Hello,

We look after hotels and holiday homes, and guests no longer want sprays or plug-in vapour in their rooms. We would like you to design a small quadcopter drone that looks for mosquitoes in the evening, flies up to them and sucks them into a trap. We expect to sell 10,000 a year. The factory cost should stay below 200 euros each, tooling apart.

Flights are short hops, so four minutes on one charge is enough. Take-off mass must stay under 900 g, the limit of the light class that our staff may fly. Standing ready to fly, the drone has to fit a case compartment 400 mm wide, 420 mm long and 220 mm high.

Air should enter the mouth at about 2 m/s. The trap must hold 1 g of insects and keep them in when the drone is switched off. Staff should empty it without tools, and change the battery with one small tool. They would also like to see from outside whether the air path is clogged.

It works in rooms and on covered terraces, in dim light, at 10 to 35 °C and never in rain. Guests and children are close by, so fingers should not reach the blades, and anyone must be able to cut the drives by hand on the drone itself.

It has to charge on the pad we already sell. This is 385 mm square and split into four equal square fields of alternating polarity, at 24 V and 1 A. Please allow for landings up to 40 mm off centre in each direction, with the drone facing any of the pad's four sides. A full charge may take three hours.

Kind regards

The designer's answer:

**Lift and suction the brief asks for**

My first estimate of the mass is 700 g. Adding up the groups gives more: rotors 48, ducts 264, deck and belly 91, suction parts 107, legs 25, stators 37, boards and small parts 91, battery 143, in all 806 g. I therefore size everything for 800 g, which is 7.85 N, or 1.96 N a rotor. Chasing an insect needs about twice that at full thrust.

A mouth of 38 mm bore at 2 m/s passes 1,134 mm² × 2 m/s = 2.3 l/s.

**Decisions**

1. **Small rotors in ducts.** Four open rotors of 195 mm would fit the 400 mm width and hover on less power. Their pressure step is only 7.85 N / 0.119 m² = 66 Pa, and I estimate that the trap's flap and mesh alone take 80 Pa. They would also need guards. Rotors of 101 mm have 0.0077 m² each between hub and tip, so the step is 1.96 / 0.0077 = 254 Pa. They turn in ducts 175 mm across and 60 mm high, which stand 0.2 mm apart in a square. The price is about 250 W in hover.

2. **The rotors also do the sucking.** A separate blower would save four tubes, but adds a fifth motor with its driver. The cost aim decides against it. A collar of 12.5 mm bore opens above each hub. Its share of 0.58 l/s runs at 4.7 m/s, which costs ½ × 1.2 × 4.7² = 13 Pa. Clear tubes of 19 × 1 mm lead from the collars to a manifold behind the barrel.

3. **A fixed barrel.** A pivoting one would need a drive and a moving air joint. The drone can turn and tilt as a whole, so the barrel lies on the deck and the craft aims.

4. **Direct drive.** I estimate 22 mN·m at 21,500 rpm in hover, and 46 mN·m for 4.1 N at 31,000 rpm. A size 2004 motor of 3,000 rpm/V gives 30 mN·m lasting and 54 peak, so hover uses 73 %. Full thrust is 4 × 4.1 / 7.85 = 2.1 times the weight. Two ball bearings in each motor carry the rotor.

5. **A drive that comes out below.** Three struts carry the motor, and their ends centre it in the duct's bore with 0.1 mm of play. Each takes 4.1 / 3 = 1.4 N, and its weakest section lies 43 mm from the foot's screw. At 10.8 mm high and about 1.2 mm wide it sees some 2.5 MPa, and about 4 more from the motor's 46 mN·m, against roughly 100 for moist PA6-GF30, so stiffness sets the height. The mount is PA6-GF30. The bore widens downward from 52.3 to 52.8 mm radius, and the blade tips clear it by 1.7 mm.

6. **Deck above, tray below.** A rotor's 4.1 N acts about 60 mm outside its fixings. Deck and tray are 60 mm apart, so they take this as a push and pull of about 4 N. The deck is PA6-GF30 with two hollow rails that stiffen its nose.

7. **A trap that shuts itself.** Air passes a cone and a flap of 0.075 mm PET film, then a mesh with 0.5 mm openings. Suction opens the flap, and it springs back when the rotors stop. The barrel snaps off by hand, the basket pulls out by its waist, and a tab frees the cone. Barrel and housing are clear PC. Opaque PC-ABS would save 3 g, but would hide the mesh and show a clog only in the tubes.

8. **Battery in the belly.** A four-cell pack of 14.8 V and 1.3 Ah holds 19.2 Wh. Its middle lies 34 mm aft of centre to balance the barrel. The door hangs by four hooks of its own and is locked by one M2 screw.

9. **Feet for the pad.** The contacts stand 141 mm from the centre in x and y, and the pad ends at 192.5 mm, so each has 51 mm to spare outward. Turning the drone by a quarter swaps the poles, so the charger board rectifies all four feet. The legs are PC, and their brackets give each a base of 27 mm under the duct.

10. **Seeing in dim light.** Two near-infrared cameras stand 41.6 mm apart behind the outer windows of a bar under the nose, with infrared lamps and a red aiming lamp. A height and flow sensor looks down through a side cover.

11. **Leads and cooling.** Three leads run from each motor along a strut and through a slot in the duct liner to the motor board. One charging wire climbs each leg. The rotors draw air through the battery door and one side cover, over the boards, and out by slots above the blades. This rules out flying in rain, which the brief does not ask for.

12. **Thin polypropylene ducts.** PC-ABS is about 24 % denser, which would add some 60 g and use most of the mass left. PP is also the cheaper resin. The shell's wall is 0.75 mm.

**How the pieces are made**

At 10,000 a year moulding pays. All four ducts are alike, so each of their tools makes 40,000 pieces a year.

- PP, moulded: duct shells, liners, toothed rings, tray, side covers, door, trap basket and cone. Walls are drafted, and most tools need no slides.
- PA6-GF30, moulded: deck, motor mounts, propellers.
- PC: legs moulded with two slides, housing with four for its elbows, barrel on two cores that meet at a waist; tubes cut and bent hot.
- PC-ABS, moulded: barrel collar, sensor bar.
- Acrylic windows, moulded. Flap and foam pads, die-cut. Leg contacts, cold-headed brass.
- Four FR4 boards, etched and populated.
- Bought: motors, battery, stop switch, cameras, flow sensor, mesh, O-ring, grommets, plugs, inserts, screws.

**Order of assembly**

1. Press a contact into each leg. Build each drive: mount, motor, tied leads, propeller.
2. Press the inserts into each liner, then add leg, toothed ring and shell. Push the drive in from below and screw it fast.
3. Fit the stop switch, the flight board on its grommets and the sensor bar to the deck.
4. Set the ducts on the deck's pegs and screw them down.
5. Lower the housing with collar and tubes over the duct collars, screw it from below and bond the tubes to the elbows.
6. Screw on the tray with its two boards. Plug in the leads through the side openings, then close the covers.
7. Insert the trap, snap on the barrel, plug in the battery and close the door.

For service, a drive comes out below once the side cover is off, its plug is pulled and its three screws are out.

**Check against the brief**

The changes named below are not yet in the model: it still has ducts without grilles and the 1.3 Ah battery, and it has no tail grip.

- Cost below 200 euros: not costed. Served by four equal ducts, one side cover used twice, PP, and no separate blower. Parts, boards and assembly must be priced before release.
- Under 900 g: to be weighed. The higher estimate is 806 g, which leaves 94 g for the grilles, the tail grip and the larger battery.
- Case space: met, at 350 × 375 × 191.5 mm in 400 × 420 × 220.
- Four minutes: missed by the sum, and to be tested. 250 W for 0.07 h takes 17.5 of 19.2 Wh, which leaves little for chasing and for the drag of the grilles. About a fifth of a lithium pack's charge should also stay in it, and the other 15.4 Wh last 3.7 minutes. The drone needs a larger battery in a larger well.
- 2 m/s at the mouth: to be tested. It depends on how much of the rotors' pressure step reaches the collars.
- 1 g held, none escaping: to be tested.
- Trap emptied without tools: met, with pulls estimated at 14 N for the barrel and 17 N for the cone.
- Battery changed with one tool: met, with a 1.5 mm hex key.
- Clogging visible: met, through the clear barrel, housing and tubes. The barrel's snap has to be tried in PC.
- 10 to 35 °C: to be tested; the motor board depends on moving air.
- Finding mosquitoes in dim light: to be tested.
- Fingers off the blades: met from the side, missed from above and below. The blades turn about 20 mm under an open mouth. I left out a grille because it would cost thrust and flight time, but before release each duct must have one above and one below, the lower carried by the motor mount so that the drive still comes out, and both too fine for a child's finger to reach the blades. Full thrust, hover power and mass must then be worked out again, and the larger battery sized to suit.
- Drives cut by hand: met on the ground, by a latching button on the deck. Missed in flight: the drone moves, and the button's edge is 34 mm from the nearest open mouth, so reaching for it brings fingers close to the blades. Before release a grip at the tail, between the rear ducts, must switch the drives off for good when squeezed, so that the same hand holds the drone. Its latching switch and its fixing between the ducts have still to be worked out, and whether anyone can catch the drone in hover has to be tried.
- Pad, 40 mm off centre, four headings: met, as each contact has 51 mm of its field outward and 141 mm inward.
- Charge in three hours: to be tested. 1.3 Ah / 0.8 A is 1.6 h, plus the slow end of the charge, and the larger battery will take longer.

Other weak spots: the teeth in the duct mouths cost thrust, which the hover figure includes. The soft ducts let the rotors pass through several weak resonances on the way to full speed. The balance is estimated to within 5 mm. All three need testing.

design.py (build123d, millimetres) builds the pieces and their assembly, and ends with product, the parts list, where each made piece names the folder of its shop programs. Its other words: bodies: what moves as one, the first standing still; joins: how the copies of a body hold; joints: a tree, each at 0 in the pose drawn; holds_by: the pair that keeps a setting, or hand, or load; cables: drawn only; order: each copy with the way it comes from, and how far; show: about six seconds of the product at work; limbs: a latch, tab or flap that bends as part of its piece; yearly: how many are made in a year; spec: the ratings, loads, sizes and flows of such a product; drives: what moves each axis; tools: tool points with their payload; balances: it walks, flies, swims or balances. Part 1 of 3:

FILE: design.py
"""Anti-mosquito quadcopter: four ducted rotors draw air through a barrel and its trap."""

import math
from functools import cache

from build123d import *


# ---- Layout: the muzzle points to -y
PITCH = 175  # between neighbouring rotor axes
HALF = PITCH / 2
ARM = HALF * math.sqrt(2)  # from the centre to a rotor axis
LEG_H = 75
DUCT_H = 60
DUCT_TOP = LEG_H + DUCT_H
DRAFT = 0.6  # degrees, on moulded walls
# name, bearing from the centre, sense (1: anticlockwise from above), blade angle
ROTORS = [("front left", -45, -1, 75), ("rear left", 45, 1, 165), ("rear right", 135, -1, 75), ("front right", 225, 1, 165)]

# ---- Thread-forming screws, 2 mm, and their bosses
SCREW_D, SCREW_L, LONG_SCREW_L = 2, 8, 10
PILOT_D, CLEAR_D, BOSS_D = 1.6, 2.3, 4.2
HARD_PILOT_D = 1.7  # in PC and glass-filled nylon

# ---- What is opened in service has M2 screws with captive washers, in brass inserts
SERVICE_SCREW_L, WASHER_D, WASHER_T = 5, 5, 0.3
INSERT_D, INSERT_L, INSERT_BOSS_D, INSERT_BOSS_H = 3, 4, 6, 5

# ---- Duct shell: z = 0 at its lower edge, +x away from the craft's centre
DUCT_R, DUCT_WALL, RIM = 87.4, 0.75, 2.5
OPENING_R, LIP_Z = 52, 53.5
SPOKE_W, SPOKE_WALL = 5.5, 1.2
COLLAR_D, COLLAR_BORE, COLLAR_H, COLLAR_LEAD_IN = 16.6, 12.5, 10, 0.8
DECK_SCREW_R, DECK_SCREW_ANGLES = 70, (147.5, 180, 212.5)
PEG_R, PEG_ANGLES, PEG_D, PEG_H = 58, (155, 205), 2, 2
BAY_ANGLE, BAY_R = 38, 76  # half the gap that opens into the centre bay, and where the top ends there
TOWER_R, TOWER_ANGLES = 62, (0, 125, 235)  # uneven, so that the shell fits one way only

# ---- Toothed ring
TEETH, TOOTH_ROOT_R, TOOTH_TIP_R, TOOTH_ANGLE, TOOTH_H = 12, 49.5, 45.5, 22.5, 4.5
RING_R, RING_RIM_H, EAR, CUP_H = 54.1, 2.8, (13, 6.6), 1.2
LINER_H = LIP_Z - DUCT_WALL

# ---- Duct liner
BORE_R, EXIT_R = 52.3, 52.8  # at the top and at the bottom
FLOOR_R, FLOOR_CUT_R, FLOOR_RIM_H = 85.9, 64.5, 3.5
TOWER_BORE, TOWER_FLOOR = 5, 2.1
VENTS, VENT_W, VENT_PITCH, VENT_H = 5, 4, 6.5, 6
LEAD_SLOT_Y, LEAD_SLOT_H = (4.2, 8.8), 6
TRAY_SCREW_R, TRAY_SCREW_ANGLES = 61, (157, 203)
GUSSET = [(49.2, LINER_H), (51.5, LINER_H), (66.5, 17), (82, 3.2)]  # x and height

# ---- Motor mount: z as on the duct
SEAT_Z, SEAT_T, SEAT_R, SEAT_BORE, SEAT_WALL, SEAT_FLANGE_R = 19, 2, 9.8, 7, 1.2, 13.5
STRUT_ANGLES, STRUT_W, STRUT_H = (60, 180, 300), 1.5, 12
STRUT_KNEES, STRUT_END_H, STRUT_PLAY = (11, 14.5), 5, 0.1  # where its top and its bottom start to fall
FOOT_R, FOOT_W, FOOT_T, MOUNT_SCREW_R = (50, 61.4), 7, 1.8, 57.9
TIE_R, TIE_W, TIE_T, LEAD_D = 34, 2.5, 1, 1.8

# ---- Leg: x as on the duct, z = 0 on the floor
LEG_X, LEG_TIP_T, LEG_TOP_T, LEG_WALL = 74, 3.5, 6, 1.1
LEG_TIP_W, LEG_TOP_W = 7, 68
LEG_WINDOW_W, LEG_WINDOW_Z = 44, (11, 62)
LEG_BOW = 1.5  # the lintel's curve, in a leg that is flat
LEG_SCREW, LEG_SPIGOT, SPIGOT_D, SPIGOT_H, WIRE_HOLE, WIRE_SLIT = (66.5, 19.5), (77, 28), 4, 2, 1.8, 1.1
BRACKET_END, BRACKET_W, BRACKET_H, BRACKET_T = 53, 7.6, 12, 1.6
CONTACT_X, CONTACT_D, CONTACT_L, CONTACT_HEAD_D, CONTACT_HEAD_H, LEG_TOE = 75.7, 1.5, 7, 2.8, 0.8, 6

# ---- Motor, bought, size 2004: four M2 holes on a 12 mm circle; T-mount with a 1.5 shaft and two M2 holes 5 apart
MOTOR_D, MOTOR_H, MOTOR_BASE_T, MOTOR_CIRCLE = 25, 14, 3, 12
STACK_D, STACK_Z, STATOR_TEETH, MAGNETS = 20, (5, 9), 12, 14
SHAFT_D, PROP_SHAFT_D, PROP_SHAFT_L, PROP_HOLES = 3, 1.5, 4, 5
BEARING_D, BEARING_W, BEARING_Z = 6, 2.5, (1.4, 7.1)
BELL_Z, PROP_SCREW_L = 10, 8

# ---- Propeller: z = 0 on the motor's bell
HUB_D, HUB_H, HUB_WALL, HUB_BOSS_D, HUB_SEAT = 21, 6.5, 1.3, 9.6, 4.4
HUB_RIBS, HUB_RIB, HUB_RIB_PITCH, HUB_FILLET = 3, 1.3, 4, 0.6
LEADING_EDGE_Z, TRAILING_EDGE, BLADE_TAIL, CAMBER = 5.6, 0.35, 1.3, 0.04
# radius, chord seen from above, blade angle, thickness; the outer part has a pitch of 56
BLADE = [(7.2, 10, 23, 3.4), (13.4, 15, 25, 2.2), (19.6, 19, 23, 1.7), (25.8, 21, 19, 1.6),
         (32, 21, 15.5, 1.5), (38.2, 19, 13, 1.4), (44.4, 14.5, 11.5, 1.25), (50.6, 7, 10, 1)]

# ---- Deck: z = 0 on the ducts
DECK_HALF, DECK_H, DECK_WALL, DECK_BEVEL, DECK_RIM = 86, 2.5, 1.1, 2, 2.5
NOSE_W, NOSE_Y = 65, -200
RAIL_X, RAIL_W, RAIL_H, RAIL_Y, RAIL_RAMP = 26, 4, 8.5, (-173, -44.5), 28
SINK_D, SINK_Z = 4.1, 0.85
DECK_RIB, CABLE_WAY = 0.8, 16
RELIEFS = [(4, (-90, -42), 0.5), (13.8, (-43, -24.2), 1.2)]  # width, ends and depth
DECK_TOP = DUCT_TOP + DECK_H

# ---- Stop switch, bought, behind the housing: z = 0 on the deck
STOP_Y, STOP_D, STOP_FLAT, STOP_L, STOP_BEZEL = 65, 10, 4.5, 13, (12, 1.2)
STOP_BUTTON, STOP_TRAVEL, STOP_NUT = (8, 3.5), 2, (12, 2)

# ---- Rear housing with its manifold: z = 0 on the deck
BARREL_R, HOUSING_Y, HOUSING_WALL, HOUSING_EDGE = 20, (-24, 56), 1, 3
PIPE_CENTRE, PIPE_BEND, PIPE_R, PIPE_Y = (5, -3), 25.4, 7.9, 7.5
ELBOW_Z, ELBOW_R, ELBOW_BEND, ELBOW_LEG, ELBOW_END, ELBOW_BORE_R = 44.5, 8.45, 12, 12.5, 42, 7
HOUSING_SCREW = (34, PIPE_Y)
NECK_R, NECK_L, NECK_BORE_R, COLLAR_PLATE, NECK_LEAD_IN = 18.8, 10, 17.4, 2.5, 0.4
BARB_W, BARB_H, BARB_BACK, BARB_Y, KEY_W, KEY_L = 5, 0.85, 40, 4, 0.9, 6

# ---- Suction tube, 19 x 1
TUBE_D, TUBE_WALL, TUBE_BEND, TUBE_START = 19, 1, 35, 30.5
TUBE_RISE = DECK_H + ELBOW_Z
TUBE_RUN = ARM - TUBE_START

# ---- Barrel: y = 0 at its rear end
BARREL_Y = HOUSING_Y[0] - 0.1
BARREL_L, MUZZLE_R = BARREL_Y - NOSE_Y, 19
LUG_Y, LUG_L, LUG_W, LUG_R, LUGS = (-153, -10), 7.5, 9, 26.5, 3
SOCKET_R, WAIST_Y, BORE_DRAFT, TRAP_STOP_R = NECK_R + 0.1, -82, 0.52, 17.7
TONGUE_W, TONGUE_L, TONGUE_SLIT = 10, 10.5, 1.3

# ---- Trap basket: z = 0 behind the flange that seats, +z aft
FLANGE_R, FLANGE_T, GRIP_L, TRAP_PLAY = 18.4, 0.9, 7, 0.3
GASKET_BORE, GASKET_CORD, GROOVE_Z, GROOVE_W, LAND_R = 32, 1.5, 2, 2.1, 17.2
BASKET_R, BASKET_L, BASKET_WALL, BASKET_NECK, BASKET_DOME = 16.25, 72, 0.9, 10, 1.5
CAGE_R, CAGE_Z, GAUZE_T, CAGE_WINDOW, CAGE_BAR, CAGE_ROWS = 15.3, 14, 0.3, (10.5, 11), 1.4, 4
BASKET_Y = HOUSING_Y[0] - NECK_L
TRAP_STOP_Y = BASKET_Y - BARREL_Y - GRIP_L - FLANGE_T - TRAP_PLAY

# ---- Trap cone and its flap: z = 0 on the basket's rim
CONE_R, CONE_NECK, CONE_L, MOUTH_R, MOUTH_Y = 15.25, 6, 22, 10, -2.2
CATCH_W, CATCH_R, CATCH_Z, CONE_TAB = 5, 16, 3.4, (10, 8)
FLAP_R, FLAP_T, FLAP_TAIL, FLAP_SCREW_Y = 11.3, 0.075, (6.6, 13.6), 11.2
FLAP_HOLE, FLAP_HINGE, FLAP_OPEN = 2.1, 8.6, 35

# ---- Sensor bar: its own middle, z = 0 under the deck
BAR_L, BAR_H, BAR_WALL = 26, 13.5, 1.2
BAR_Y = NOSE_Y + BAR_L / 2
WINDOWS, WINDOW_PITCH, WINDOW_D, WINDOW_Z = 5, 10.4, 7.5, -7
WINDOW_FLANGE_D, WINDOW_FLANGE_T = 9, 1
BAR_SCREW, BAR_BOSS_Z, BAR_FLOOR = (23, 6.5), -6, 1.5
SENSOR_BOARD, SENSOR_BOARD_Y = (61.6, 12, 1), -3.5
CAMERA = (6.5, 6.5, 5)

# ---- Belly tray, its side covers and the battery door: z = 0 under the ducts
TRAY_HALF, TRAY_ARC_R, TRAY_RIB_END, TRAY_T = 81, 57, 68, 0.9
COVER_X, COVER_Y, COVER_GAP, COVER_LAP, COVER_TONGUE_Y = 23, 51, 0.3, 1.8, (14, 42)
FOOT_NOTCH, HOOK_LAND = (63.3, 22.6), (29, 7.5)
BATTERY, BATTERY_EDGE, BATTERY_Y, BATTERY_Z = (35, 72, 30), 2, 34, -TRAY_T
PAD, PAD_CORNER, PAD_ROOM = (16, 16, 4), 3, 3
WELL_HALF, WELL_Y, WELL_H = 18.2, (-60, BATTERY_Y + BATTERY[1] / 2 + PAD_ROOM), BATTERY_Z + BATTERY[2] + PAD_ROOM
ROOF_RIB, ROOF_RIB_H, ROOF_RIB_Y, ROOF_VENT, ROOF_VENT_Y = 1.1, 5, (-28.5, 20, 42), (26, 5), -9
DOOR_T, DOOR_LAP, DOOR_SLIDE, DOOR_SCREW_Y, DOOR_RIB = 1.1, 2, 3, -66.5, (1.1, 2.6)
HOOK_Y, HOOK_W, HOOK_L, HOOK_ROOT, HOOK_T, HOOK_PLAY = (2, 56), 6, 2.6, 1.8, 1.4, 0.2
HOOKS = [(side * (WELL_HALF + DOOR_LAP + HOOK_W / 2), y) for side in (1, -1) for y in HOOK_Y]
FLOW_AT, FLOW, FLOW_SCREW_Y, FLOW_Z = (52, 0), (16, 30, 1.2), 12, 7
FLOW_EYE = (10, 15, 6.5)

# ---- Boards
VOLTS_FULL, MOTOR_AMPS, PACK_AMPS, PAD_VOLTS, CHARGE_AMPS = 16.8, 18, 55, 24, 0.8
BOARD_Z = WELL_H + TRAY_T + 7.1  # undersides of the motor and charger boards, above the ducts' lower edge
MOTOR_BOARD, MOTOR_BOARD_HOLES = (90, 64, 1.6), [(x, y) for y in ROOF_RIB_Y[:2] for x in (6.5, -6.5)]
CHARGER_BOARD, CHARGER_BEVEL, CHARGER_Y, CHARGER_HOLES = (72, 34, 1), (11, 22), -50, [(13.5, 0), (-13.5, 0)]
FLIGHT_BOARD, FLIGHT_HOLES, FLIGHT_BOSS_Z = (60, 56, 1), 30.5, -6
GROMMET_D, GROMMET_WAIST, GROMMET_LIP, GROMMET_SQUEEZE = 6, 4, 1.4, 0.2
GROMMET_H = 2 * GROMMET_LIP + FLIGHT_BOARD[2]
SLEEVE_D, SLEEVE_L, SLEEVE_FLANGE = 3, GROMMET_H - 2 * GROMMET_SQUEEZE, 0.5
SLEEVE_Z = DUCT_TOP + FLIGHT_BOSS_Z - SLEEVE_L
FLIGHT_Z = SLEEVE_Z + GROMMET_LIP - GROMMET_SQUEEZE

# ---- Plugs and sockets, bought: width, thickness, length, how far the plug goes in, and its grip
XT60, XT60_AT, XT60_PITCH = (15.6, 8.1, 16, 8, 8), (0, -20), 7.2
BALANCE, BALANCE_AT = (17.4, 5.8, 7, 5.5, 9), (-7, 9)  # JST XH, six ways
MR30, MR30_AT, MR30_PITCH = (11.6, 5.2, 9, 6, 7), (35.5, 16), 3.5
MR30_PIN_HOLE, XT60_PIN_HOLE = 1.9, 4.5
USB_AT = (9.5, 9)  # Micro-B, upright
# Sockets under the tray's boards, which face down into the side openings: x, y and the bearing of their outer side
MOTOR_SOCKETS = [(side * MR30_AT[0], row * MR30_AT[1], 90 - 90 * side) for side, row in ((1, -1), (1, 1), (-1, 1), (-1, -1))]
THROTTLE_SOCKET, STOP_SOCKET, CHARGER_SOCKET = (41.6, 0, 0), (-41.6, 0, 180), (32.6, 10, 0)
LEG_SOCKETS = [(26.8, 7, 0), (26.8, 13.2, 0), (-26.8, 13.2, 180), (-26.8, 7, 180)]
# Sockets at the edges of the other boards: x, y and the bearing of the mouth
THROTTLE_LINK, CHARGER_LINK, FLOW_LINK, FLOW_SOCKET = (26.7, 0, 0), (12.9, -24.7, -90), (26.7, -14, 0), (4, 0, 0)
CAMERA_LINK = {"flight": (0, -23, -90), "sensor": (0, 0, 90)}
SH_DEPTH, SH_H, SH_MOUTH, SH_GRIP = 4.3, 2.9, 2.6, 2  # JST SH, 1 mm pitch
CHARGER_WAYS = 7

ON = (Align.CENTER, Align.CENTER, Align.MIN)
UNDER = (Align.CENTER, Align.CENTER, Align.MAX)
CUT = Mode.SUBTRACT


def lean(height, degrees=DRAFT):
    """How far a drafted wall leans over that height."""
    return height * math.tan(math.radians(degrees))


def polar(radius, degrees):
    return radius * math.cos(math.radians(degrees)), radius * math.sin(math.radians(degrees))


def mirrored(x, y):
    return [(x, y), (x, -y)]


def corners(x, y):
    return [(x, y), (-x, y), (-x, -y), (x, -y)]


def ways(count, pitch=1):
    return [(k - (count - 1) / 2) * pitch for k in range(count)]


def outline(points, plane=Plane.XZ):
    with BuildSketch(plane) as sketch:
        with BuildLine():
            Polyline(*points, close=True)
        make_face()
    return sketch.sketch


def boss(d, root, tip, mode=Mode.ADD, draft=DRAFT):
    """A drafted round boss or core along z, d across at its tip."""
    radii = (d / 2 + lean(abs(tip - root), draft), d / 2)
    with Locations((0, 0, min(root, tip))):
        Cone(*(radii if tip > root else radii[::-1]), abs(tip - root), align=ON, mode=mode)


def rod(d, z0, z1, mode=Mode.ADD):
    with Locations((0, 0, min(z0, z1))):
        Cylinder(d / 2, abs(z1 - z0), align=ON, mode=mode)


def block(x, y, root, tip, mode=Mode.ADD, draft=DRAFT):
    """A drafted block along z between the pairs x and y, which hold at its tip."""
    rims = []
    for z, more in ((root, lean(abs(tip - root), draft)), (tip, 0)):
        x0, x1, y0, y1 = min(x) - more, max(x) + more, min(y) - more, max(y) + more
        rims.append(outline([(x0, y0), (x1, y0), (x1, y1), (x0, y1)], Plane.XY.offset(z)))
    loft(rims, ruled=True, mode=mode)


def sector(inner, outer, start, end, z0, z1, mode=Mode.ADD):
    plane = Plane.XZ.rotated((0, 0, start))
    revolve(outline([(inner, z0), (outer, z0), (outer, z1), (inner, z1)], plane), Axis.Z, end - start, mode=mode)


def turned_by(*angles):
    return Locations(*[Rot(0, 0, angle) for angle in angles])


DUCTS = [Location((*polar(ARM, bearing), 0), (0, 0, bearing)) for _, bearing, _, _ in ROTORS]
TOWER_PLACES = [polar(TOWER_R, a) for a in TOWER_ANGLES]
MOTOR_HOLES = [polar(MOTOR_CIRCLE / 2, 45 + 90 * k) for k in range(4)]
MOUNT_SCREWS = [polar(MOUNT_SCREW_R, a) for a in STRUT_ANGLES]
BELLY_BOSSES = [polar(TRAY_SCREW_R, a) for a in TRAY_SCREW_ANGLES]
PEGS = [(duct * Pos(*polar(PEG_R, a))).position for duct in DUCTS for a in PEG_ANGLES]
DECK_SCREWS = [(duct * Pos(*polar(DECK_SCREW_R, a))).position for duct in DUCTS for a in DECK_SCREW_ANGLES]
BELLY_SCREWS = [(duct * Pos(*at)).position for duct in DUCTS for at in BELLY_BOSSES]
TRAY_SCREWS = [at for at in BELLY_SCREWS if abs(at.Y) > COVER_Y]
COVER_SCREWS = [at for at in BELLY_SCREWS if abs(at.Y) < COVER_Y]
CHARGER_SCREWS = [(x, CHARGER_Y + y) for x, y in CHARGER_HOLES]
FLIGHT_SCREWS = corners(FLIGHT_HOLES / 2, FLIGHT_HOLES / 2)
FLOW_SCREWS = [(FLOW_AT[0], FLOW_AT[1] + side * FLOW_SCREW_Y) for side in (1, -1)]
BAR_SCREWS = [(side * BAR_SCREW[0], BAR_SCREW[1]) for side in (1, -1)]
WINDOW_X = ways(WINDOWS, WINDOW_PITCH)
BAY_HALF = polar(DUCT_R, BAY_ANGLE)[1]


# ---------------------------------------------------------------- Ducts

def bay_gap():
    """What is left out of the shell toward the centre bay."""
    top = BAY_HALF - lean(DUCT_H + 2, 4)
    with BuildPart() as gap:
        extrude(outline([(-BAY_HALF, -1), (BAY_HALF, -1), (top, DUCT_H + 1), (-top, DUCT_H + 1)], Plane.YZ), DUCT_R + 9, dir=(-1, 0, 0))
        rod(2 * BAY_R, -1, DUCT_H + 1, CUT)
    return gap.part


def make_duct_shell():
    w, shoulder = DUCT_WALL, DUCT_H - RIM
    r, mitre, lip = DUCT_R - lean(shoulder), w * math.tan(math.radians(22.5)), lean(DUCT_H - LIP_Z)
    gap = bay_gap()
    with BuildPart() as shell:
        revolve(outline([(DUCT_R, 0), (r, shoulder), (r - RIM, DUCT_H), (OPENING_R, DUCT_H), (OPENING_R - lip, LIP_Z),
                         (OPENING_R + 1, LIP_Z), (OPENING_R + 1 + lip, DUCT_H - w), (r - RIM - mitre, DUCT_H - w),
                         (r - w, shoulder - mitre), (DUCT_R - w, 0)]), Axis.Z)
        # Under the deck, skirt and rim are open toward the centre bay
        add(gap, mode=CUT)
        # Four spokes, hollow from below, carry the collar
        top, foot, inner = SPOKE_W / 2, SPOKE_W / 2 + lip, SPOKE_W / 2 - SPOKE_WALL
        channel = [(-foot, LIP_Z), (-top, DUCT_H), (top, DUCT_H), (foot, LIP_Z), (inner + lip, LIP_Z),
                   (inner, DUCT_H - SPOKE_WALL), (-inner, DUCT_H - SPOKE_WALL), (-inner - lip, LIP_Z)]
        for plane in (Plane.XZ, Plane.YZ):
            extrude(outline(channel, plane), OPENING_R + 0.5, both=True)
        crown, tip = DUCT_H + COLLAR_H, COLLAR_D / 2 - lean(COLLAR_H)
        revolve(outline([(0, LIP_Z), (COLLAR_D / 2 + lip, LIP_Z), (tip, crown - COLLAR_LEAD_IN), (tip - COLLAR_LEAD_IN, crown), (0, crown)]), Axis.Z)
        boss(COLLAR_BORE, LIP_Z, crown, CUT)
        # Bosses for the liner's screws
        with Locations(*TOWER_PLACES):
            boss(BOSS_D, DUCT_H - w, LIP_Z)
            rod(PILOT_D, LIP_Z, DUCT_H - w, CUT)
        # Bosses for the deck's screws
        with Locations(*[polar(DECK_SCREW_R, a) for a in DECK_SCREW_ANGLES]):
            boss(BOSS_D, DUCT_H - w, DUCT_H - SCREW_L)
            rod(PILOT_D, DUCT_H - SCREW_L, DUCT_H, CUT)
        # A hole and a slot for the deck's pegs
        with BuildSketch(Plane.XY.offset(DUCT_H)):
            with Locations(polar(PEG_R, PEG_ANGLES[0])):
                Circle(PEG_D / 2 + 0.1)
            with Locations(polar(PEG_R, PEG_ANGLES[1])):
                SlotCenterToCenter(0.8, PEG_D + 0.2, rotation=90)
        extrude(amount=-w, mode=CUT)
    return shell.part


def saw_teeth(more, z):
    """The ring's opening, grown by more."""
    points = [polar(r, TOOTH_ANGLE + 360 * k / TEETH) for k in range(TEETH) for r in (TOOTH_ROOT_R, TOOTH_TIP_R)]
    with BuildSketch(Plane.XY.offset(z)) as sketch:
        Polygon(*points, align=None)
        if more:
            offset(amount=more, kind=Kind.INTERSECTION)
    return sketch.sketch


def make_toothed_ring():
    """z = 0 on top."""
    w, slope = DUCT_WALL, lean(TOOTH_H, 1)
    with BuildPart() as ring:
        # Plate, with a rim that centres it on the liner, and ears for the liner's screws
        rod(2 * RING_R, 0, -RING_RIM_H)
        rod(2 * (RING_R - w), -w, -RING_RIM_H, CUT)
        # Two notches clock it on the liner's gussets
        for _, y in mirrored(*LEG_SCREW):
            block((GUSSET[0][0] - 3, RING_R), (y - 0.7, y + 0.7), -RING_RIM_H, -w, CUT, 15)
        with BuildSketch():
            with turned_by(*TOWER_ANGLES), Locations((TOWER_R + EAR[1] / 2 - EAR[0] / 2, 0)):
                RectangleRounded(*EAR, 1.6)
        extrude(amount=-w)
        # Cups on the ears take the shell's bosses
        with Locations(*TOWER_PLACES):
            rod(BOSS_D + 2.2, 0, CUP_H)
            Cone(BOSS_D / 2 + 0.1, BOSS_D / 2 + 0.4, CUP_H, align=ON, mode=CUT)
            rod(CLEAR_D, -w, 0, CUT)
        # The teeth hang from its inner edge
        loft([saw_teeth(w + slope, -w / 2), saw_teeth(w, -TOOTH_H)], ruled=True)
        loft([saw_teeth(slope, 0), saw_teeth(0, -TOOTH_H)], ruled=True, mode=CUT)
    return ring.part


def web(y, height, plane, draft):
    """The section of a web that stands on the liner's floor."""
    top, root = DUCT_WALL / 2, DUCT_WALL / 2 + lean(height, draft)
    return outline([(y - root, top), (y + root, top), (y + top, height), (y - top, height)], plane)


def liner_vents():
    """Through these slots above the blades the rotor draws cooling air out of the centre bay."""
    with BuildPart() as slots:
        for y in ways(VENTS, VENT_PITCH):
            block((-EXIT_R - 2, 4 - BORE_R), (y - VENT_W / 2, y + VENT_W / 2), LINER_H, LINER_H - VENT_H, draft=3)
    return slots.part


def make_duct_liner():
    """Bore and floor of a duct."""
    w, vents = DUCT_WALL, liner_vents()
    with BuildPart() as liner:
        revolve(outline([(EXIT_R, 0), (FLOOR_R, 0), (FLOOR_R - 0.1, FLOOR_RIM_H), (FLOOR_R - 0.1 - w, FLOOR_RIM_H),
                         (FLOOR_R - 0.2 - w, w), (EXIT_R + w, w), (BORE_R + w, LINER_H), (BORE_R, LINER_H)]), Axis.Z)
        sector(FLOOR_CUT_R, DUCT_R, 180 - BAY_ANGLE, 180 + BAY_ANGLE, -1, FLOOR_RIM_H + 1, CUT)
        # The motor's leads are laid into this open slot, with their plug on
        block((-FLOOR_CUT_R - 1, 2 - BORE_R), LEAD_SLOT_Y, 0, LEAD_SLOT_H, CUT, 1)
        add(vents, mode=CUT)
        # Over each of the leg's brackets a gusset takes its load to the top of the bore
        for _, y in mirrored(*LEG_SCREW):
            loft([web(y, h, Plane.YZ.offset(x), 0.52) for x, h in [(GUSSET[0][0] - 2, LINER_H), *GUSSET[1:]]], ruled=True)
        with Locations(*mirrored(*LEG_SCREW)):
            boss(BOSS_D, w, SCREW_L)
            rod(PILOT_D, 0, SCREW_L - 0.9, CUT)
        with Locations(*mirrored(*LEG_SPIGOT)):
            rod(SPIGOT_D + 0.4, 0, w, CUT)
        # Hollow towers bring the screws up to the shell
        with Locations(*TOWER_PLACES):
            boss(TOWER_BORE + 2 * w, w, LINER_H)
            boss(TOWER_BORE, 0, LINER_H - TOWER_FLOOR, CUT)
            rod(CLEAR_D, LINER_H - TOWER_FLOOR, LINER_H, CUT)
        # Bosses for the inserts of motor mount, tray and cover, each tied to the bore by a web
        for angles, radius in ((STRUT_ANGLES, MOUNT_SCREW_R), (TRAY_SCREW_ANGLES, TRAY_SCREW_R)):
            for angle in angles:
                loft([web(0, h, Plane.YZ.rotated((0, 0, angle)).offset(r), 1) for r, h in ((EXIT_R, 2 * INSERT_BOSS_H), (radius - 2, INSERT_BOSS_H - 0.3))], ruled=True)
        with Locations(*MOUNT_SCREWS, *BELLY_BOSSES):
            boss(INSERT_BOSS_D, w, INSERT_BOSS_H)
            rod(INSERT_D, 0, 2 * INSERT_BOSS_H, CUT)
        Cone(EXIT_R, BORE_R, LINER_H, align=ON, mode=CUT)
    return liner.part


def strut_top(radius):
    return SEAT_Z + (STRUT_END_H - SEAT_Z) * (radius - STRUT_KNEES[0]) / (BORE_R - STRUT_KNEES[0])


def strut_bottom(radius):
    low = SEAT_Z - STRUT_H
    return low - (low + FOOT_T) * (radius - STRUT_KNEES[1]) / (FOOT_R[0] - 1 - STRUT_KNEES[1])


def make_motor_mount():
    """Three struts carry the motor, and their ends centre it in the bore. It comes out below with motor, propeller and plug."""
    low, pilot, thin = SEAT_Z - STRUT_H, EXIT_R - STRUT_PLAY, STRUT_W / 2 - lean(SEAT_Z + FOOT_T, 0.52)
    side = [(SEAT_R - 0.5, low), (STRUT_KNEES[1], low), (FOOT_R[0] - 1, -FOOT_T), (pilot, -FOOT_T), (pilot, 0), (BORE_R, STRUT_END_H),
            (STRUT_KNEES[0], SEAT_Z), (SEAT_R - 0.5, SEAT_Z)]
    with BuildPart() as strut:
        extrude(outline([(-thin, SEAT_Z), (thin, SEAT_Z), (STRUT_W / 2, -FOOT_T), (-STRUT_W / 2, -FOOT_T)], Plane.YZ), EXIT_R, dir=(1, 0, 0))
        extrude(outline(side), STRUT_W, both=True, mode=Mode.INTERSECT)
        with BuildSketch():
            with Locations((sum(FOOT_R) / 2, 0)):
                RectangleRounded(FOOT_R[1] - FOOT_R[0], FOOT_W, 2)
        extrude(amount=-FOOT_T)
    with BuildPart() as mount:
        with turned_by(*STRUT_ANGLES):
            add(strut.part)
        # The flange keeps the cup round under the motor
        boss(2 * SEAT_R, low, SEAT_Z, draft=1.5)
        rod(2 * SEAT_FLANGE_R, low, low + SEAT_WALL)
        boss(2 * (SEAT_R - SEAT_WALL), low, SEAT_Z - SEAT_T, CUT, 1.5)
        rod(SEAT_BORE, low, SEAT_Z, CUT)
        # A wing on one foot shuts the liner's slot under the leads, and its key lets the mount in one way only
        block((-FOOT_R[1], -EXIT_R), (0, LEAD_SLOT_Y[1] + 0.7), 0, -FOOT_T, draft=0)
        block((1 - FOOT_R[1], -EXIT_R - 1), (LEAD_SLOT_Y[0] + 0.2, LEAD_SLOT_Y[1] - 0.2), 0, DUCT_WALL, draft=10)
        with Locations(*MOTOR_HOLES, *MOUNT_SCREWS):
            rod(CLEAR_D, -FOOT_T, SEAT_Z, CUT)
    return mount.part


def make_lead_tie():
    """Keeps the motor's leads on their strut, away from the blades; z as on the duct."""
    half, low, high = LEAD_D + 0.1, strut_bottom(TIE_R + TIE_W / 2), strut_top(TIE_R - TIE_W / 2) + 2.2 * LEAD_D
    loop = [(-STRUT_W / 2, low), (STRUT_W / 2, low), (half, high - 2 * LEAD_D), (half, high), (-half, high), (-half, high - 2 * LEAD_D)]
    inside = outline(loop, Plane.YZ)
    with BuildPart() as tie:
        with BuildSketch(Plane.YZ):
            Polygon(*loop, align=None)
            offset(amount=TIE_T)
        extrude(amount=TIE_W / 2, both=True)
        extrude(inside, TIE_W, both=True, mode=CUT)
        with Locations((0, 0, low - TIE_T / 2)):
            Box(TIE_W + 2, TIE_W + 2, 4 * TIE_T, align=UNDER)
    return tie.part


def leg_half(z):
    return (LEG_TIP_W + (LEG_TOP_W - LEG_TIP_W) * z / LEG_H) / 2


def leg_face(z):
    return LEG_X + LEG_TIP_T + (LEG_TOP_T - LEG_TIP_T) * z / LEG_H


def leg_frame(inset, z0, z1, skin):
    """The V between z0 and z1, inset from its edges and from its outer face."""
    (apex, lintel), slant = LEG_WINDOW_Z, (LEG_WINDOW_W / 2) / (LEG_WINDOW_Z[1] - LEG_WINDOW_Z[0])

    def rim(x, less, ends):
        low, high = z0 + ends, z1 - ends
        tip, top = leg_half(low) - 1.08 * less, leg_half(high) - 1.08 * less
        return outline([(-tip, low), (tip, low), (top, high), (-top, high)], Plane.YZ.offset(x))

    def window(x, more):
        half = LEG_WINDOW_W / 2 + more * (1.08 + slant)
        left, right = (-half, lintel + more), (half, lintel + more)
        with BuildSketch(Plane.YZ.offset(x)) as opening:
            with BuildLine():
                Polyline(left, (0, apex - more * 1.08 / slant), right)
                ThreePointArc(right, (0, lintel + more - LEG_BOW), left)
            make_face()
        return opening.sketch

    far, slope = LEG_X + LEG_TOP_T + 1, lean(LEG_TOP_T + 1, 1)
    with BuildPart() as frame:
        loft([rim(LEG_X, inset, 0), rim(far, inset + slope, slope if skin else 0)], ruled=True)
        loft([window(LEG_X, inset), window(far, inset + slope)], ruled=True, mode=CUT)
        beyond = outline([(leg_face(-1) - skin, -1), (far + 1, -1), (far + 1, LEG_H + 1), (leg_face(LEG_H + 1) - skin, LEG_H + 1)])
        extrude(beyond, LEG_TOP_W, both=True, mode=CUT)
    return frame.part


def leg_hollow():
    return leg_frame(LEG_WALL, LEG_TOE, LEG_H - 1.4, LEG_WALL)


def bracket(y, hollow=False):
    """A channel that reaches in under the duct from the leg's top, or the room in it."""
    sections = []
    for x, depth in ((leg_face(LEG_H - BRACKET_H) - LEG_WALL / 2, BRACKET_H + 0.1), (LEG_X, BRACKET_H), (BRACKET_END, BRACKET_T + 0.2)):
        grow = lean(x - BRACKET_END, 0.52)
        half, top, low = BRACKET_W / 2 + grow, LEG_H, LEG_H - depth
        if hollow:
            half, top, low = BRACKET_W / 2 - LEG_WALL + 0.2 - grow, LEG_H - BRACKET_T - grow, LEG_H - BRACKET_H - 1
        sections.append(outline([(y - half, low), (y + half, low), (y + half, top), (y - half, top)], Plane.YZ.offset(x)))
    with BuildPart() as channel:
        loft(sections, ruled=True)
    return channel.part


def make_leg():
    solid, room = leg_frame(0, CONTACT_HEAD_H, LEG_H, 0), leg_hollow()
    channels = [bracket(y) - bracket(y, True) for _, y in mirrored(*LEG_SCREW)]
    with BuildPart() as leg:
        add(solid)
        # Hollow from behind, as a way for the charging wire
        add(room, mode=CUT)
        # Two brackets give it a base of 27 against a push on the foot
        add(channels)
        with Locations(*mirrored(*LEG_SPIGOT)):
            rod(SPIGOT_D, LEG_H, LEG_H + SPIGOT_H)
            chamfer(leg.edges().filter_by(GeomType.CIRCLE).group_by(Axis.Z)[-1], 0.4)
            rod(WIRE_HOLE, LEG_H - 2, LEG_H + SPIGOT_H, CUT)
        # The wire is pressed sideways into a spigot, with its plug on
        for x, y in mirrored(*LEG_SPIGOT):
            block((LEG_X - 1, x), (y - WIRE_SLIT / 2, y + WIRE_SLIT / 2), LEG_H + SPIGOT_H, LEG_H - 2, CUT)
        with Locations(*mirrored(*LEG_SCREW)):
            rod(CLEAR_D, LEG_H - 3, LEG_H, CUT)
        with Locations((CONTACT_X, 0)):
            rod(CONTACT_D - 0.01, 0, LEG_TOE + 0.1, CUT)
    return leg.part


def contact_profile():
    r, head, top = CONTACT_D / 2, CONTACT_HEAD_D / 2, CONTACT_HEAD_H + CONTACT_L
    return [(0, 0), (head - 0.3, 0), (head, 0.3), (head, CONTACT_HEAD_H), (r, CONTACT_HEAD_H), (r, top - 0.3), (r - 0.2, top), (0, top)]


def make_leg_contact():
    """Charging contact in the leg's tip; its knurled shank is pressed in."""
    with BuildPart() as contact:
        revolve(outline(contact_profile()), Axis.Z)
    return contact.part


# ---------------------------------------------------------------- Rotors

def blade_line(chord, angle, thickness, hand, side):
    """Control points of a section's upper (side 1), middle (0) or lower line (-1), from the round nose to the thin trailing edge.
    The tail keeps the mould's least wall until it tapers"""
    rises = [(0, 0), (0, side * thickness * 0.36), (0.3, 2.4 * CAMBER * chord + side * thickness * 0.7),
             (0.96, 0.16 * CAMBER * chord + side * BLADE_TAIL / 2), (1, side * TRAILING_EDGE / 2)]
    return [(hand * chord * (0.5 - s), LEADING_EDGE_Z - lean(chord * s, angle) + rise) for s, rise in rises]


def blade_section(radius, chord, angle, thickness, hand):
    upper, lower = [blade_line(chord, angle, thickness, hand, side) for side in (1, -1)]
    with BuildSketch(Plane.YZ.offset(radius)) as sketch:
        with BuildLine():
            Bezier(*upper)
            Bezier(*lower)
            Line(lower[-1], upper[-1])
        make_face()
    return sketch.sketch


def hub_pockets():
    """The hub is hollow from below, round the boss that sits on the bell. Ribs carry each blade's pull across the hollow."""
    roof, wall, core = HUB_H - HUB_WALL, HUB_D / 2 - HUB_WALL, HUB_BOSS_D / 2
    with BuildPart() as pockets:
        revolve(outline([(core, 0), (wall + 0.1, 0), (wall, roof), (core + 0.1, roof)]), Axis.Z)
        for y in ways(HUB_RIBS, HUB_RIB_PITCH):
            block((-HUB_D, HUB_D), (y - HUB_RIB / 2, y + HUB_RIB / 2), roof, 0, CUT)
        fillet(pockets.edges() - pockets.edges().group_by(Axis.Z)[0], HUB_FILLET)
    return pockets.part


def propeller(hand):
    pockets = hub_pockets()
    with BuildPart() as blade:
        loft([blade_section(*row, hand) for row in BLADE])
    with BuildPart() as prop:
        with PolarLocations(0, 2):
            add(blade.part)
        r, waist = HUB_D / 2, 3
        revolve(outline([(0, 0), (r - lean(waist, 1), 0), (r, waist), (r - lean(HUB_H - waist, 1), HUB_H), (0, HUB_H)]), Axis.Z)
        add(pockets, mode=CUT)
        # T-mount: a bore for the shaft, and two sunk screws
        with BuildSketch(Plane.XY.offset(HUB_SEAT)):
            SlotCenterToCenter(PROP_HOLES, 4.2)
        extrude(amount=HUB_H, mode=CUT)
        rod(PROP_SHAFT_D + 0.05, 0, HUB_SEAT, CUT)
        with PolarLocations(PROP_HOLES / 2, 2):
            rod(SCREW_D + 0.1, 0, HUB_SEAT, CUT)
    return prop.part


def make_propeller_ccw():
    return propeller(1)


def make_propeller_cw():
    return propeller(-1)


def make_motor_stator():
    """Base, bearing tube and laminated teeth; z = 0 on the seat, the leads leave toward -x."""
    with BuildPart() as stator:
        with BuildSketch():
            Circle(6)
            for angle in (45, 135):
                SlotCenterToCenter(MOTOR_CIRCLE, 4.4, rotation=angle)
            with Locations((-7, 0)):
                Rectangle(4, 5)
            with Locations(*MOTOR_HOLES):
                Circle(SCREW_D / 2, mode=CUT)
        extrude(amount=MOTOR_BASE_T)
        rod(BEARING_D + 2, 0, BEARING_Z[1] + BEARING_W)
        with BuildSketch(Plane.XY.offset(STACK_Z[0])):
            Circle(STACK_D / 2)
            Circle(STACK_D / 2 - 0.7, mode=CUT)
            with PolarLocations(STACK_D / 2, STATOR_TEETH, 180 / STATOR_TEETH):
                Rectangle(2, 1.2, mode=CUT)
            with PolarLocations(7.2, STATOR_TEETH):
                Rectangle(4.8, 1.5)
            Circle(5.5)
        extrude(amount=STACK_Z[1] - STACK_Z[0])
        rod(BEARING_D - 1, 0, BELL_Z, CUT)
        rod(BEARING_D, 0, BEARING_Z[0] + BEARING_W, CUT)
        rod(BEARING_D, BEARING_Z[1], BELL_Z, CUT)
    return stator.part


def make_motor_winding():
    """Twelve coils and the ring of wire that links them."""
    height, middle = STACK_Z[1] - STACK_Z[0], sum(STACK_Z) / 2
    with BuildPart() as coil:
        with BuildSketch(Plane.YZ.offset(6)):
            with Locations((0, middle)):
                RectangleRounded(3.1, height + 2.4, 1.2)
                Rectangle(1.5, height, mode=CUT)
        extrude(amount=3)
    with BuildPart() as winding:
        with PolarLocations(0, STATOR_TEETH):
            add(coil.part)
        revolve(outline([(5.7, 3.6), (6.6, 3.6), (6.6, 4.5), (5.7, 4.5)]), Axis.Z)
    return winding.part


def make_motor_bearing():
    with BuildPart() as bearing:
        rod(BEARING_D, 0, BEARING_W)
        rod(SHAFT_D + 0.02, 0, BEARING_W, CUT)
    return bearing.part


def make_motor_bell():
    """Bell, magnets and shaft with its clip; z = 0 on the seat."""
    r, skirt, clip = MOTOR_D / 2, STACK_Z[0] - 1, BEARING_Z[0] - 0.05
    with BuildPart() as bell:
        revolve(outline([(0, 0.3), (SHAFT_D / 2, 0.3), (SHAFT_D / 2, clip - 0.4), (2.2, clip - 0.4), (2.2, clip), (SHAFT_D / 2, clip),
                         (SHAFT_D / 2, BELL_Z - 0.35), (1.9, BELL_Z - 0.35), (1.9, BELL_Z), (4.2, BELL_Z), (4.6, MOTOR_H - 1.4),
                         (r - 0.9, MOTOR_H - 3.4), (r - 0.9, skirt), (r, skirt), (r, MOTOR_H - 2.6), (HUB_BOSS_D / 2, MOTOR_H),
                         (PROP_SHAFT_D / 2, MOTOR_H), (PROP_SHAFT_D / 2, MOTOR_H + PROP_SHAFT_L), (0, MOTOR_H + PROP_SHAFT_L)]), Axis.Z)
        with PolarLocations(8.6, 6, 30):
            rod(5.4, BELL_Z, MOTOR_H, CUT)
        with PolarLocations(PROP_HOLES / 2, 2):
            rod(SCREW_D, BELL_Z, MOTOR_H, CUT)
        for k in range(MAGNETS):
            sector(STACK_D / 2 + 0.25, r - 0.5, 360 * k / MAGNETS + 3, 360 * (k + 1) / MAGNETS - 3, skirt + 0.5, STACK_Z[1] + 0.5)
    return bell.part


# ---------------------------------------------------------------- Deck and sensor bar

def deck_outline(inset):
    r, edge = OPENING_R + inset, DECK_HALF - inset
    cut = HALF - math.sqrt(r ** 2 - (HALF - edge) ** 2)
    nose = NOSE_W / 2 - inset
    with BuildSketch() as sketch:
        with BuildLine():
            Polyline((0, NOSE_Y + inset), (nose, NOSE_Y + inset), (nose, NOSE_Y + BAR_L), (HALF - r, -HALF))
            RadiusArc((HALF - r, -HALF), (edge, -cut), r)
            Line((edge, -cut), (edge, cut))
            RadiusArc((edge, cut), (cut, edge), r)
            Polyline((cut, edge), (0, edge), (0, NOSE_Y + inset))
        make_face()
        mirror(about=Plane.YZ)
    return sketch.sketch


def rail(x, less):
    """A ramped rail on the deck, or with less the hollow under it."""
    (front, rear), top = RAIL_Y, DECK_H + RAIL_H - less
    ramp, half = 3.4 * less, RAIL_W / 2 - less
    toe = RAIL_RAMP * (DECK_WALL + less) / RAIL_H
    foot = DECK_H - DECK_WALL - less
    with BuildPart() as ridge:
        side = [(front + ramp - toe, foot), (rear - ramp + toe, foot), (rear - RAIL_RAMP, top), (front + RAIL_RAMP, top)]
        extrude(outline(side, Plane.YZ.offset(x)), RAIL_W, both=True)
        block((x - half, x + half), (front - 9, rear + 9), foot, top + 1, Mode.INTERSECT)
    return ridge.part


def flatted(d, flat):
    with BuildSketch() as section:
        Circle(d / 2)
        split(bisect_by=Plane.YZ.offset(flat), keep=Keep.BOTTOM)
    return section.sketch


def make_deck():
    under = DECK_H - DECK_WALL
    rails = [(rail(x, 0), rail(x, DECK_WALL)) for x in (RAIL_X, -RAIL_X)]
    switch_hole = Pos(0, STOP_Y) * flatted(STOP_D + 0.2, STOP_FLAT + 0.1)
    with BuildPart() as deck:
        extrude(deck_outline(0), DECK_H, dir=(0, 0, 1))
        chamfer(deck.edges().group_by(Axis.Z)[-1], DECK_BEVEL)
        # Hollow from below, with ribs that bear on the ducts and guide the flat cable
        with BuildSketch():
            add(deck_outline(DECK_RIM))
            for angle in (45, 135):
                Rectangle(PITCH, DECK_RIB, rotation=angle, mode=CUT)
            with Locations((CABLE_WAY / 2, HOUSING_Y[1] - 1), (-CABLE_WAY / 2, HOUSING_Y[1] - 1)):
                Rectangle(DECK_RIB, -2 * NOSE_Y, align=(Align.CENTER, Align.MAX), mode=CUT)
            with Locations(*DECK_SCREWS):
                Circle(SINK_D / 2 + DECK_WALL, mode=CUT)
            with Locations(*corners(*HOUSING_SCREW)):
                Circle(SINK_D / 2 + DECK_WALL / 2, mode=CUT)
        extrude(amount=under, dir=(0, 0, 1), mode=CUT)
        for ridge, hollow in rails:
            add(ridge)
            add(hollow, mode=CUT)
        # Under the barrel a channel clears its gate mark, and a pocket lets its tongue spring down
        for width, (start, end), depth in RELIEFS:
            block((-width / 2 - DECK_WALL, width / 2 + DECK_WALL), (start - DECK_WALL, end + DECK_WALL), under + 0.2, under - depth)
        for width, ends, depth in RELIEFS:
            block((-width / 2, width / 2), ends, DECK_H, DECK_H - depth, CUT)
        # A flat in its hole keeps the stop switch from turning
        extrude(switch_hole, DECK_H, dir=(0, 0, 1), mode=CUT)
        # Two pegs locate each duct
        with Locations(*PEGS):
            rod(PEG_D, 0.5 - PEG_H, under)
            with Locations((0, 0, -PEG_H)):
                Cone(PEG_D / 2 - 0.4, PEG_D / 2, 0.5, align=ON)
        with Locations(*DECK_SCREWS):
            rod(SINK_D, SINK_Z, DECK_H, CUT)
        with Locations(*DECK_SCREWS, *corners(*HOUSING_SCREW)):
            rod(CLEAR_D, 0, DECK_H, CUT)
        # A tongue inside the housing's wall locates and seals it
        half, rear = BARREL_R - HOUSING_WALL, HOUSING_Y[1] - HOUSING_WALL - 0.3
        with BuildSketch(Plane.XY.offset(DECK_H)):
            with Locations((0, (rear + BARREL_R) / 2)):
                RectangleRounded(2 * half, rear - BARREL_R, HOUSING_EDGE)
                RectangleRounded(2 * (half - DECK_RIB), rear - BARREL_R - 2 * DECK_RIB, HOUSING_EDGE - DECK_RIB, mode=CUT)
        extrude(amount=1.2)
        # Bosses for the flight board and the sensor bar
        with Locations(*FLIGHT_SCREWS):
            boss(BOSS_D + 0.6, under, FLIGHT_BOSS_Z)
            rod(HARD_PILOT_D, FLIGHT_BOSS_Z, under, CUT)
        with Locations(*[(x, BAR_Y + y) for x, y in BAR_SCREWS]):
            boss(BOSS_D, under, BAR_BOSS_Z)
            rod(HARD_PILOT_D, BAR_BOSS_Z, under, CUT)
    return deck.part


def make_stop_switch():
    """Latches on and off at each push; its lead and plug come through the deck before it."""
    bush = flatted(STOP_D, STOP_FLAT)
    with BuildPart() as body:
        extrude(bush, STOP_L, dir=(0, 0, -1))
        rod(STOP_BEZEL[0], 0, STOP_BEZEL[1])
        rod(STOP_BUTTON[0], -STOP_BUTTON[1], STOP_BEZEL[1], CUT)
    return body.part


def make_stop_button():
    with BuildPart() as button:
        rod(STOP_BUTTON[0], -1, STOP_BUTTON[1])
        fillet(button.edges().sort_by(Axis.Z)[-1], 1)
    return button.part


def make_stop_nut():
    with BuildPart() as nut:
        with BuildSketch():
            RegularPolygon(STOP_NUT[0] / 2, 6, major_radius=False)
            Circle(STOP_D / 2, mode=CUT)
        extrude(amount=-STOP_NUT[1])
    return nut.part


def make_sensor_bar():
    x, y, floor = NOSE_W / 2 - lean(BAR_H), BAR_L / 2 - lean(BAR_H), BAR_WALL - BAR_H
    with BuildPart() as bar:
        block((-x, x), (-y, y), 0, -BAR_H)
        block((BAR_WALL - x, x - BAR_WALL), (BAR_WALL - y, y - BAR_WALL), 0, floor, CUT)
        with BuildSketch(Plane.XZ.offset(BAR_L / 2)):
            with Locations(*[(at, WINDOW_Z) for at in WINDOW_X]):
                Circle(WINDOW_D / 2)
        extrude(amount=-2 * BAR_WALL, mode=CUT)
        # Slots for the sensor board
        front, back = SENSOR_BOARD_Y - SENSOR_BOARD[2] - 0.2, SENSOR_BOARD_Y + 0.2
        for side in (1, -1):
            for pair in ((front - 0.9, front), (back, back + 0.9)):
                block((side * (x - 0.5), side * (x - BAR_WALL - 1.6)), pair, floor, -1)
        # Screw towers; the deck's bosses stand in their cups
        with Locations(*BAR_SCREWS):
            boss(TOWER_BORE + 2, floor, BAR_BOSS_Z + 1)
            rod(BOSS_D + 0.3, BAR_BOSS_Z, BAR_BOSS_Z + 1, CUT)
            boss(TOWER_BORE - 0.4, -BAR_H, BAR_BOSS_Z - BAR_FLOOR, CUT)
            rod(CLEAR_D, -BAR_H, 0, CUT)
    return bar.part


def make_window():
    """z = 0 on the inside of the bar's wall."""
    with BuildPart() as window:
        rod(WINDOW_D - 0.15, 0, BAR_WALL)
        chamfer(window.edges().sort_by(Axis.Z)[-1], 0.2)
        rod(WINDOW_FLANGE_D, 0, -WINDOW_FLANGE_T)
    return window.part


# ---------------------------------------------------------------- Suction

def arch_section(y, less, below=0):
    r = BARREL_R - less
    x, z = polar(r, DRAFT)
    foot = x + lean(BARREL_R + z + below)
    with BuildSketch(Plane.XZ.offset(-y)) as section:
        with BuildLine():
            Polyline((-x, BARREL_R + z), (-foot, -below), (foot, -below), (x, BARREL_R + z))
            ThreePointArc((x, BARREL_R + z), (0, BARREL_R + r), (-x, BARREL_R + z))
        make_face()
    return section.sketch


def arch(less, below=0):
    """The housing's body, less a wall; the hollow is open at the front."""
    (front, rear), top = HOUSING_Y, 2 * BARREL_R + 1
    with BuildPart() as body:
        extrude(arch_section(front - 2, less, below), rear - front + 3, dir=(0, 1, 0))
        side = [(front - less, -below), (rear - less + lean(below), -below), (rear - less - lean(top), top), (front + lean(top) - less, top)]
        extrude(outline(side, Plane.YZ), BARREL_R + 1, both=True, mode=Mode.INTERSECT)
        fillet(body.faces().sort_by(Axis.Y)[-1].edges().sort_by(Axis.Z)[1:], HOUSING_EDGE - less)
    return body.part


def pipe_ribs(less, below=0):
    """The two pipe-shaped ribs on each side of the housing, less a wall."""
    (x, z), r = PIPE_CENTRE, PIPE_R - less
    crease = (PIPE_BEND + math.sqrt(r ** 2 - PIPE_Y ** 2), 0) if r > PIPE_Y else (PIPE_BEND, PIPE_Y - r)
    with BuildPart() as ribs:
        with BuildSketch(Plane((x, 0, z))):
            with BuildLine():
                Polyline((4, 0), (4, PIPE_Y + r + 1.6), (PIPE_BEND, PIPE_Y + r))
                ThreePointArc((PIPE_BEND, PIPE_Y + r), (PIPE_BEND + r, PIPE_Y), crease)
                Polyline(*dict.fromkeys([crease, (crease[0], 0), (4, 0)]))
            make_face()
            mirror(about=Plane.XZ)
        revolve(axis=Axis((x, 0, z), (0, -1, 0)), revolution_arc=75)
        split(bisect_by=Plane.XY.offset(-below))
        mirror(about=Plane.YZ)
    return ribs.part

def elbow(radius, flare):
    """One elbow of the manifold, toward +x: a leg, a bend and a spout."""
    knee, spring = ELBOW_LEG + ELBOW_BEND, ELBOW_Z - ELBOW_BEND
    with BuildPart() as pipe:
        with BuildSketch(Plane((ELBOW_LEG, 0, spring))):
            Circle(radius)
        revolve(axis=Axis((knee, 0, spring), (0, 1, 0)), revolution_arc=90)
        with Locations((ELBOW_LEG, 0)):
            boss(2 * radius, BARREL_R + 5, spring)
        with Locations(Plane((knee, 0, ELBOW_Z), z_dir=(1, 0, 0))):
            Cone(radius, radius + flare * lean(ELBOW_END - knee), ELBOW_END - knee, align=ON)
    return pipe.part


@cache
def elbow_passage():
    """Two straight cores that meet in the bend."""
    bend = elbow(ELBOW_BORE_R + 0.4, 1)
    with BuildPart() as passage:
        with Locations(Plane((ELBOW_END, 0, ELBOW_Z), z_dir=(-1, 0, 0))):
            Cone(ELBOW_BORE_R + lean(ELBOW_END - ELBOW_LEG), ELBOW_BORE_R - lean(ELBOW_LEG), ELBOW_END, align=ON)
        with Locations((ELBOW_LEG, 0)):
            boss(2 * ELBOW_BORE_R - 0.6, BARREL_R, ELBOW_Z + ELBOW_R)
        add(bend, mode=Mode.INTERSECT)
    return passage.part


def make_rear_housing():
    front, passage = HOUSING_Y[0], elbow_passage()
    skin, pipe = [arch(0), pipe_ribs(0)], elbow(ELBOW_R, -1)
    hollows = [arch(HOUSING_WALL, 1), pipe_ribs(HOUSING_WALL, 1)]
    with BuildPart() as room:
        add(hollows)
        # Two ribs stop the collar
        for side in (1, -1):
            block((side * (NECK_R - 0.7), side * BARREL_R), (front + COLLAR_PLATE + 0.3, front + COLLAR_PLATE + 1.2), 1.4 * BARREL_R, 0, CUT)
        # Screw bosses inside the ribs
        for x, y in corners(*HOUSING_SCREW):
            block((math.copysign(abs(x) - 2, x), math.copysign(abs(x) + 6, x)), (y - 2, y + 2), BARREL_R + 5, 0, CUT)
    with BuildPart() as housing:
        add(skin)
        with PolarLocations(0, len(ROTORS), 45):
            add(pipe)
        add(room.part, mode=CUT)
        with PolarLocations(0, len(ROTORS), 45):
            add(passage, mode=CUT)
        with Locations(*corners(*HOUSING_SCREW)):
            rod(HARD_PILOT_D, 0, SCREW_L - DECK_H + 0.8, CUT)
    return housing.part


def make_barrel_collar():
    """Closes the housing's mouth; its neck takes the barrel, and a barb beneath holds it."""
    front, axis, plane = HOUSING_Y[0], Axis((0, 0, BARREL_R), (0, 1, 0)), Plane.XY.offset(BARREL_R)
    tip, back, end = NECK_R - lean(NECK_L, 0.8), front + COLLAR_PLATE, front - NECK_L
    y, root, crest = front - BARB_Y, NECK_R - 0.25, NECK_R + BARB_H
    with BuildPart() as barb:
        # It leads in at 25 degrees, and its back slopes enough to let go at a pull
        revolve(outline([(root, y - 2.8), (crest, y - 0.4), (crest, y), (root, y + lean(crest - root, 90 - BARB_BACK))], plane), axis)
        block((-BARB_W / 2, BARB_W / 2), (end, front), BARREL_R, 0, Mode.INTERSECT)
    with BuildPart() as collar:
        loft([arch_section(front, HOUSING_WALL + 0.12, -0.24), arch_section(back, HOUSING_WALL + 0.08, -0.2)], ruled=True)
        revolve(outline([(0, front), (NECK_R, front), (tip, end + 0.3), (tip - 0.2, end), (0, end)], plane), axis)
        add(barb.part)
        # Two keys enter the slits beside the barrel's tongue: turned wrongly, the barrel stands 6 proud
        for side in (1, -1):
            x = side * (TONGUE_W + TONGUE_SLIT) / 2
            loft([outline([(x - half, low), (x + half, low), (x + half, 3), (x - half, 3)], Plane.XZ.offset(-at))
                  for at, half, low in ((front, KEY_W / 2 + 0.05, 1), (front - KEY_L, KEY_W / 2 - 0.05, 1.1))], ruled=True)
        revolve(outline([(0, back), (NECK_BORE_R + lean(NECK_L + COLLAR_PLATE), back), (NECK_BORE_R, end + 2 * NECK_LEAD_IN),
                         (NECK_BORE_R + NECK_LEAD_IN, end), (0, end)], plane), axis, mode=CUT)
    return collar.part


def make_suction_tube():
    """z = 0 at the end over the collar; it runs toward -x."""
    with BuildPart() as tube:
        with BuildLine(Plane.XZ) as path:
            FilletPolyline((0, 0), (0, TUBE_RISE), (-TUBE_RUN, TUBE_RISE), radius=TUBE_BEND)
        with BuildSketch():
            Circle(TUBE_D / 2)
            Circle(TUBE_D / 2 - TUBE_WALL, mode=CUT)
        sweep(path=path.line)
    return tube.part


def lug_outline(y, angle, less):
    """The gable of a hood, less a wall."""
    base, apex = BARREL_R - 0.8 + 1.1 * less, LUG_R - 1.9 * less
    half = LUG_W / 2 * (apex - base) / (LUG_R - BARREL_R + 0.8)
    return outline([(-half, base), (half, base), (0, apex)], Plane.XZ.offset(-y).rotated((0, angle, 0)))


def hood_hollow(y, angle):
    """Its wide and its narrow end; the wide one is toward the nearer end of the barrel."""
    wide, narrow = (y, y + LUG_L) if y < -BARREL_L / 2 else (y + LUG_L, y)
    return [lug_outline(wide, angle, 0.9), lug_outline(narrow, angle, 1)]


def barrel_bore():
    """From the muzzle and from the socket the bore narrows to its waist"""
    waist = SOCKET_R - lean(-WAIST_Y, BORE_DRAFT)
    return [(MUZZLE_R, -BARREL_L), (waist, WAIST_Y), (SOCKET_R, -0.5), (SOCKET_R + 0.3, 0)]


def trap_stop(angle):
    """A rib in the bore, whose rear end keeps the trap in its place."""
    ends = [outline([(-half, r), (half, r), (half, BARREL_R - 0.6), (-half, BARREL_R - 0.6)], Plane.XZ.offset(-y).rotated((0, angle, 0)))
            for y, more in ((TRAP_STOP_Y, 0), (WAIST_Y, lean(TRAP_STOP_Y - WAIST_Y, BORE_DRAFT))) for half, r in [(0.45 + more, TRAP_STOP_R - more)]]
    with BuildPart() as rib:
        loft(ends, ruled=True)
    return rib.part


def make_barrel():
    stops = [trap_stop(360 * k / LUGS) for k in range(LUGS)]
    with BuildPart() as barrel:
        revolve(outline([(BARREL_R - 0.4, -BARREL_L), (BARREL_R, 2 - BARREL_L), (BARREL_R, 0), *barrel_bore()[::-1]], Plane.XY), Axis.Y)
        # Two sets of pointed hoods, open at both ends
        for y in LUG_Y:
            for k in range(LUGS):
                extrude(lug_outline(y, 360 * k / LUGS, 0), LUG_L, dir=(0, 1, 0))
                loft(hood_hollow(y, 360 * k / LUGS), ruled=True, mode=CUT)
        add(stops)
        # Two slits free a springy tongue beneath, whose window snaps over the collar's barb: about 8 N on and 14 N off
        y = HOUSING_Y[0] - BARB_Y - BARREL_Y
        with BuildSketch(Plane.XY.offset(-BARREL_R)):
            with GridLocations(TONGUE_W + TONGUE_SLIT, 0, 2, 1):
                SlotOverall(2 * TONGUE_L, TONGUE_SLIT, rotation=90)
            with Locations((0, y + lean(NECK_R + BARB_H - SOCKET_R, 90 - BARB_BACK) + 0.1)):
                RectangleRounded(BARB_W + 0.8, 3.7, 0.3, align=(Align.CENTER, Align.MAX))
        extrude(amount=BARREL_R - TRAP_STOP_R + 1, mode=CUT)
    return barrel.part


def basket_inside():
    bore, cage, floor = BASKET_R - BASKET_WALL - 0.05, CAGE_R - BASKET_WALL, BASKET_L + BASKET_DOME - BASKET_WALL
    return [(bore + 0.5, -GRIP_L), (bore + lean(GRIP_L + BASKET_NECK), 0.5 - GRIP_L), (bore, BASKET_NECK), (cage, CAGE_Z - 1),
            (cage - lean(BASKET_L - CAGE_Z), BASKET_L - BASKET_WALL + 0.1), (2, floor), (0, floor)]


def make_trap_basket():
    """A cage that carries the gauze and holds the catch. Fingers pull it out by the waist between its flanges."""
    tip, waist, back, (wide, long) = BASKET_L + BASKET_DOME, BASKET_R + 0.15, GROOVE_Z + GROOVE_W, CAGE_WINDOW
    grip = [(FLANGE_R, -GRIP_L), (FLANGE_R, FLANGE_T - GRIP_L), (waist, FLANGE_T - GRIP_L + 0.1), (waist, -FLANGE_T - 0.1), (FLANGE_R, -FLANGE_T), (FLANGE_R, -0.06)]
    groove = [(LAND_R, 0), (LAND_R, GROOVE_Z - 0.08), (BASKET_R, GROOVE_Z), (BASKET_R, back), (LAND_R, back + 0.08), (LAND_R, back + 0.6), (BASKET_R, back + 1.6)]
    cage = [(BASKET_R, CAGE_Z - 0.1), (CAGE_R, CAGE_Z), (CAGE_R, BASKET_L - 0.6), (CAGE_R - 0.6, BASKET_L), (2, tip), (0, tip)]
    with BuildPart() as basket:
        revolve(outline([*grip, *groove, *cage, *basket_inside()[::-1]]), Axis.Z)
        with BuildSketch(Plane.YZ):
            with Locations((0, (CAGE_Z + BASKET_L) / 2)), GridLocations(wide + CAGE_BAR, long + CAGE_BAR, 2, CAGE_ROWS):
                Rectangle(wide, long)
            # The cone's two barbs snap into these windows
            with Locations((0, CATCH_Z - GRIP_L - 0.8)):
                Rectangle(CATCH_W + 1.4, 2.8, align=(Align.CENTER, Align.MIN))
        extrude(amount=FLANGE_R, both=True, mode=CUT)
    return basket.part
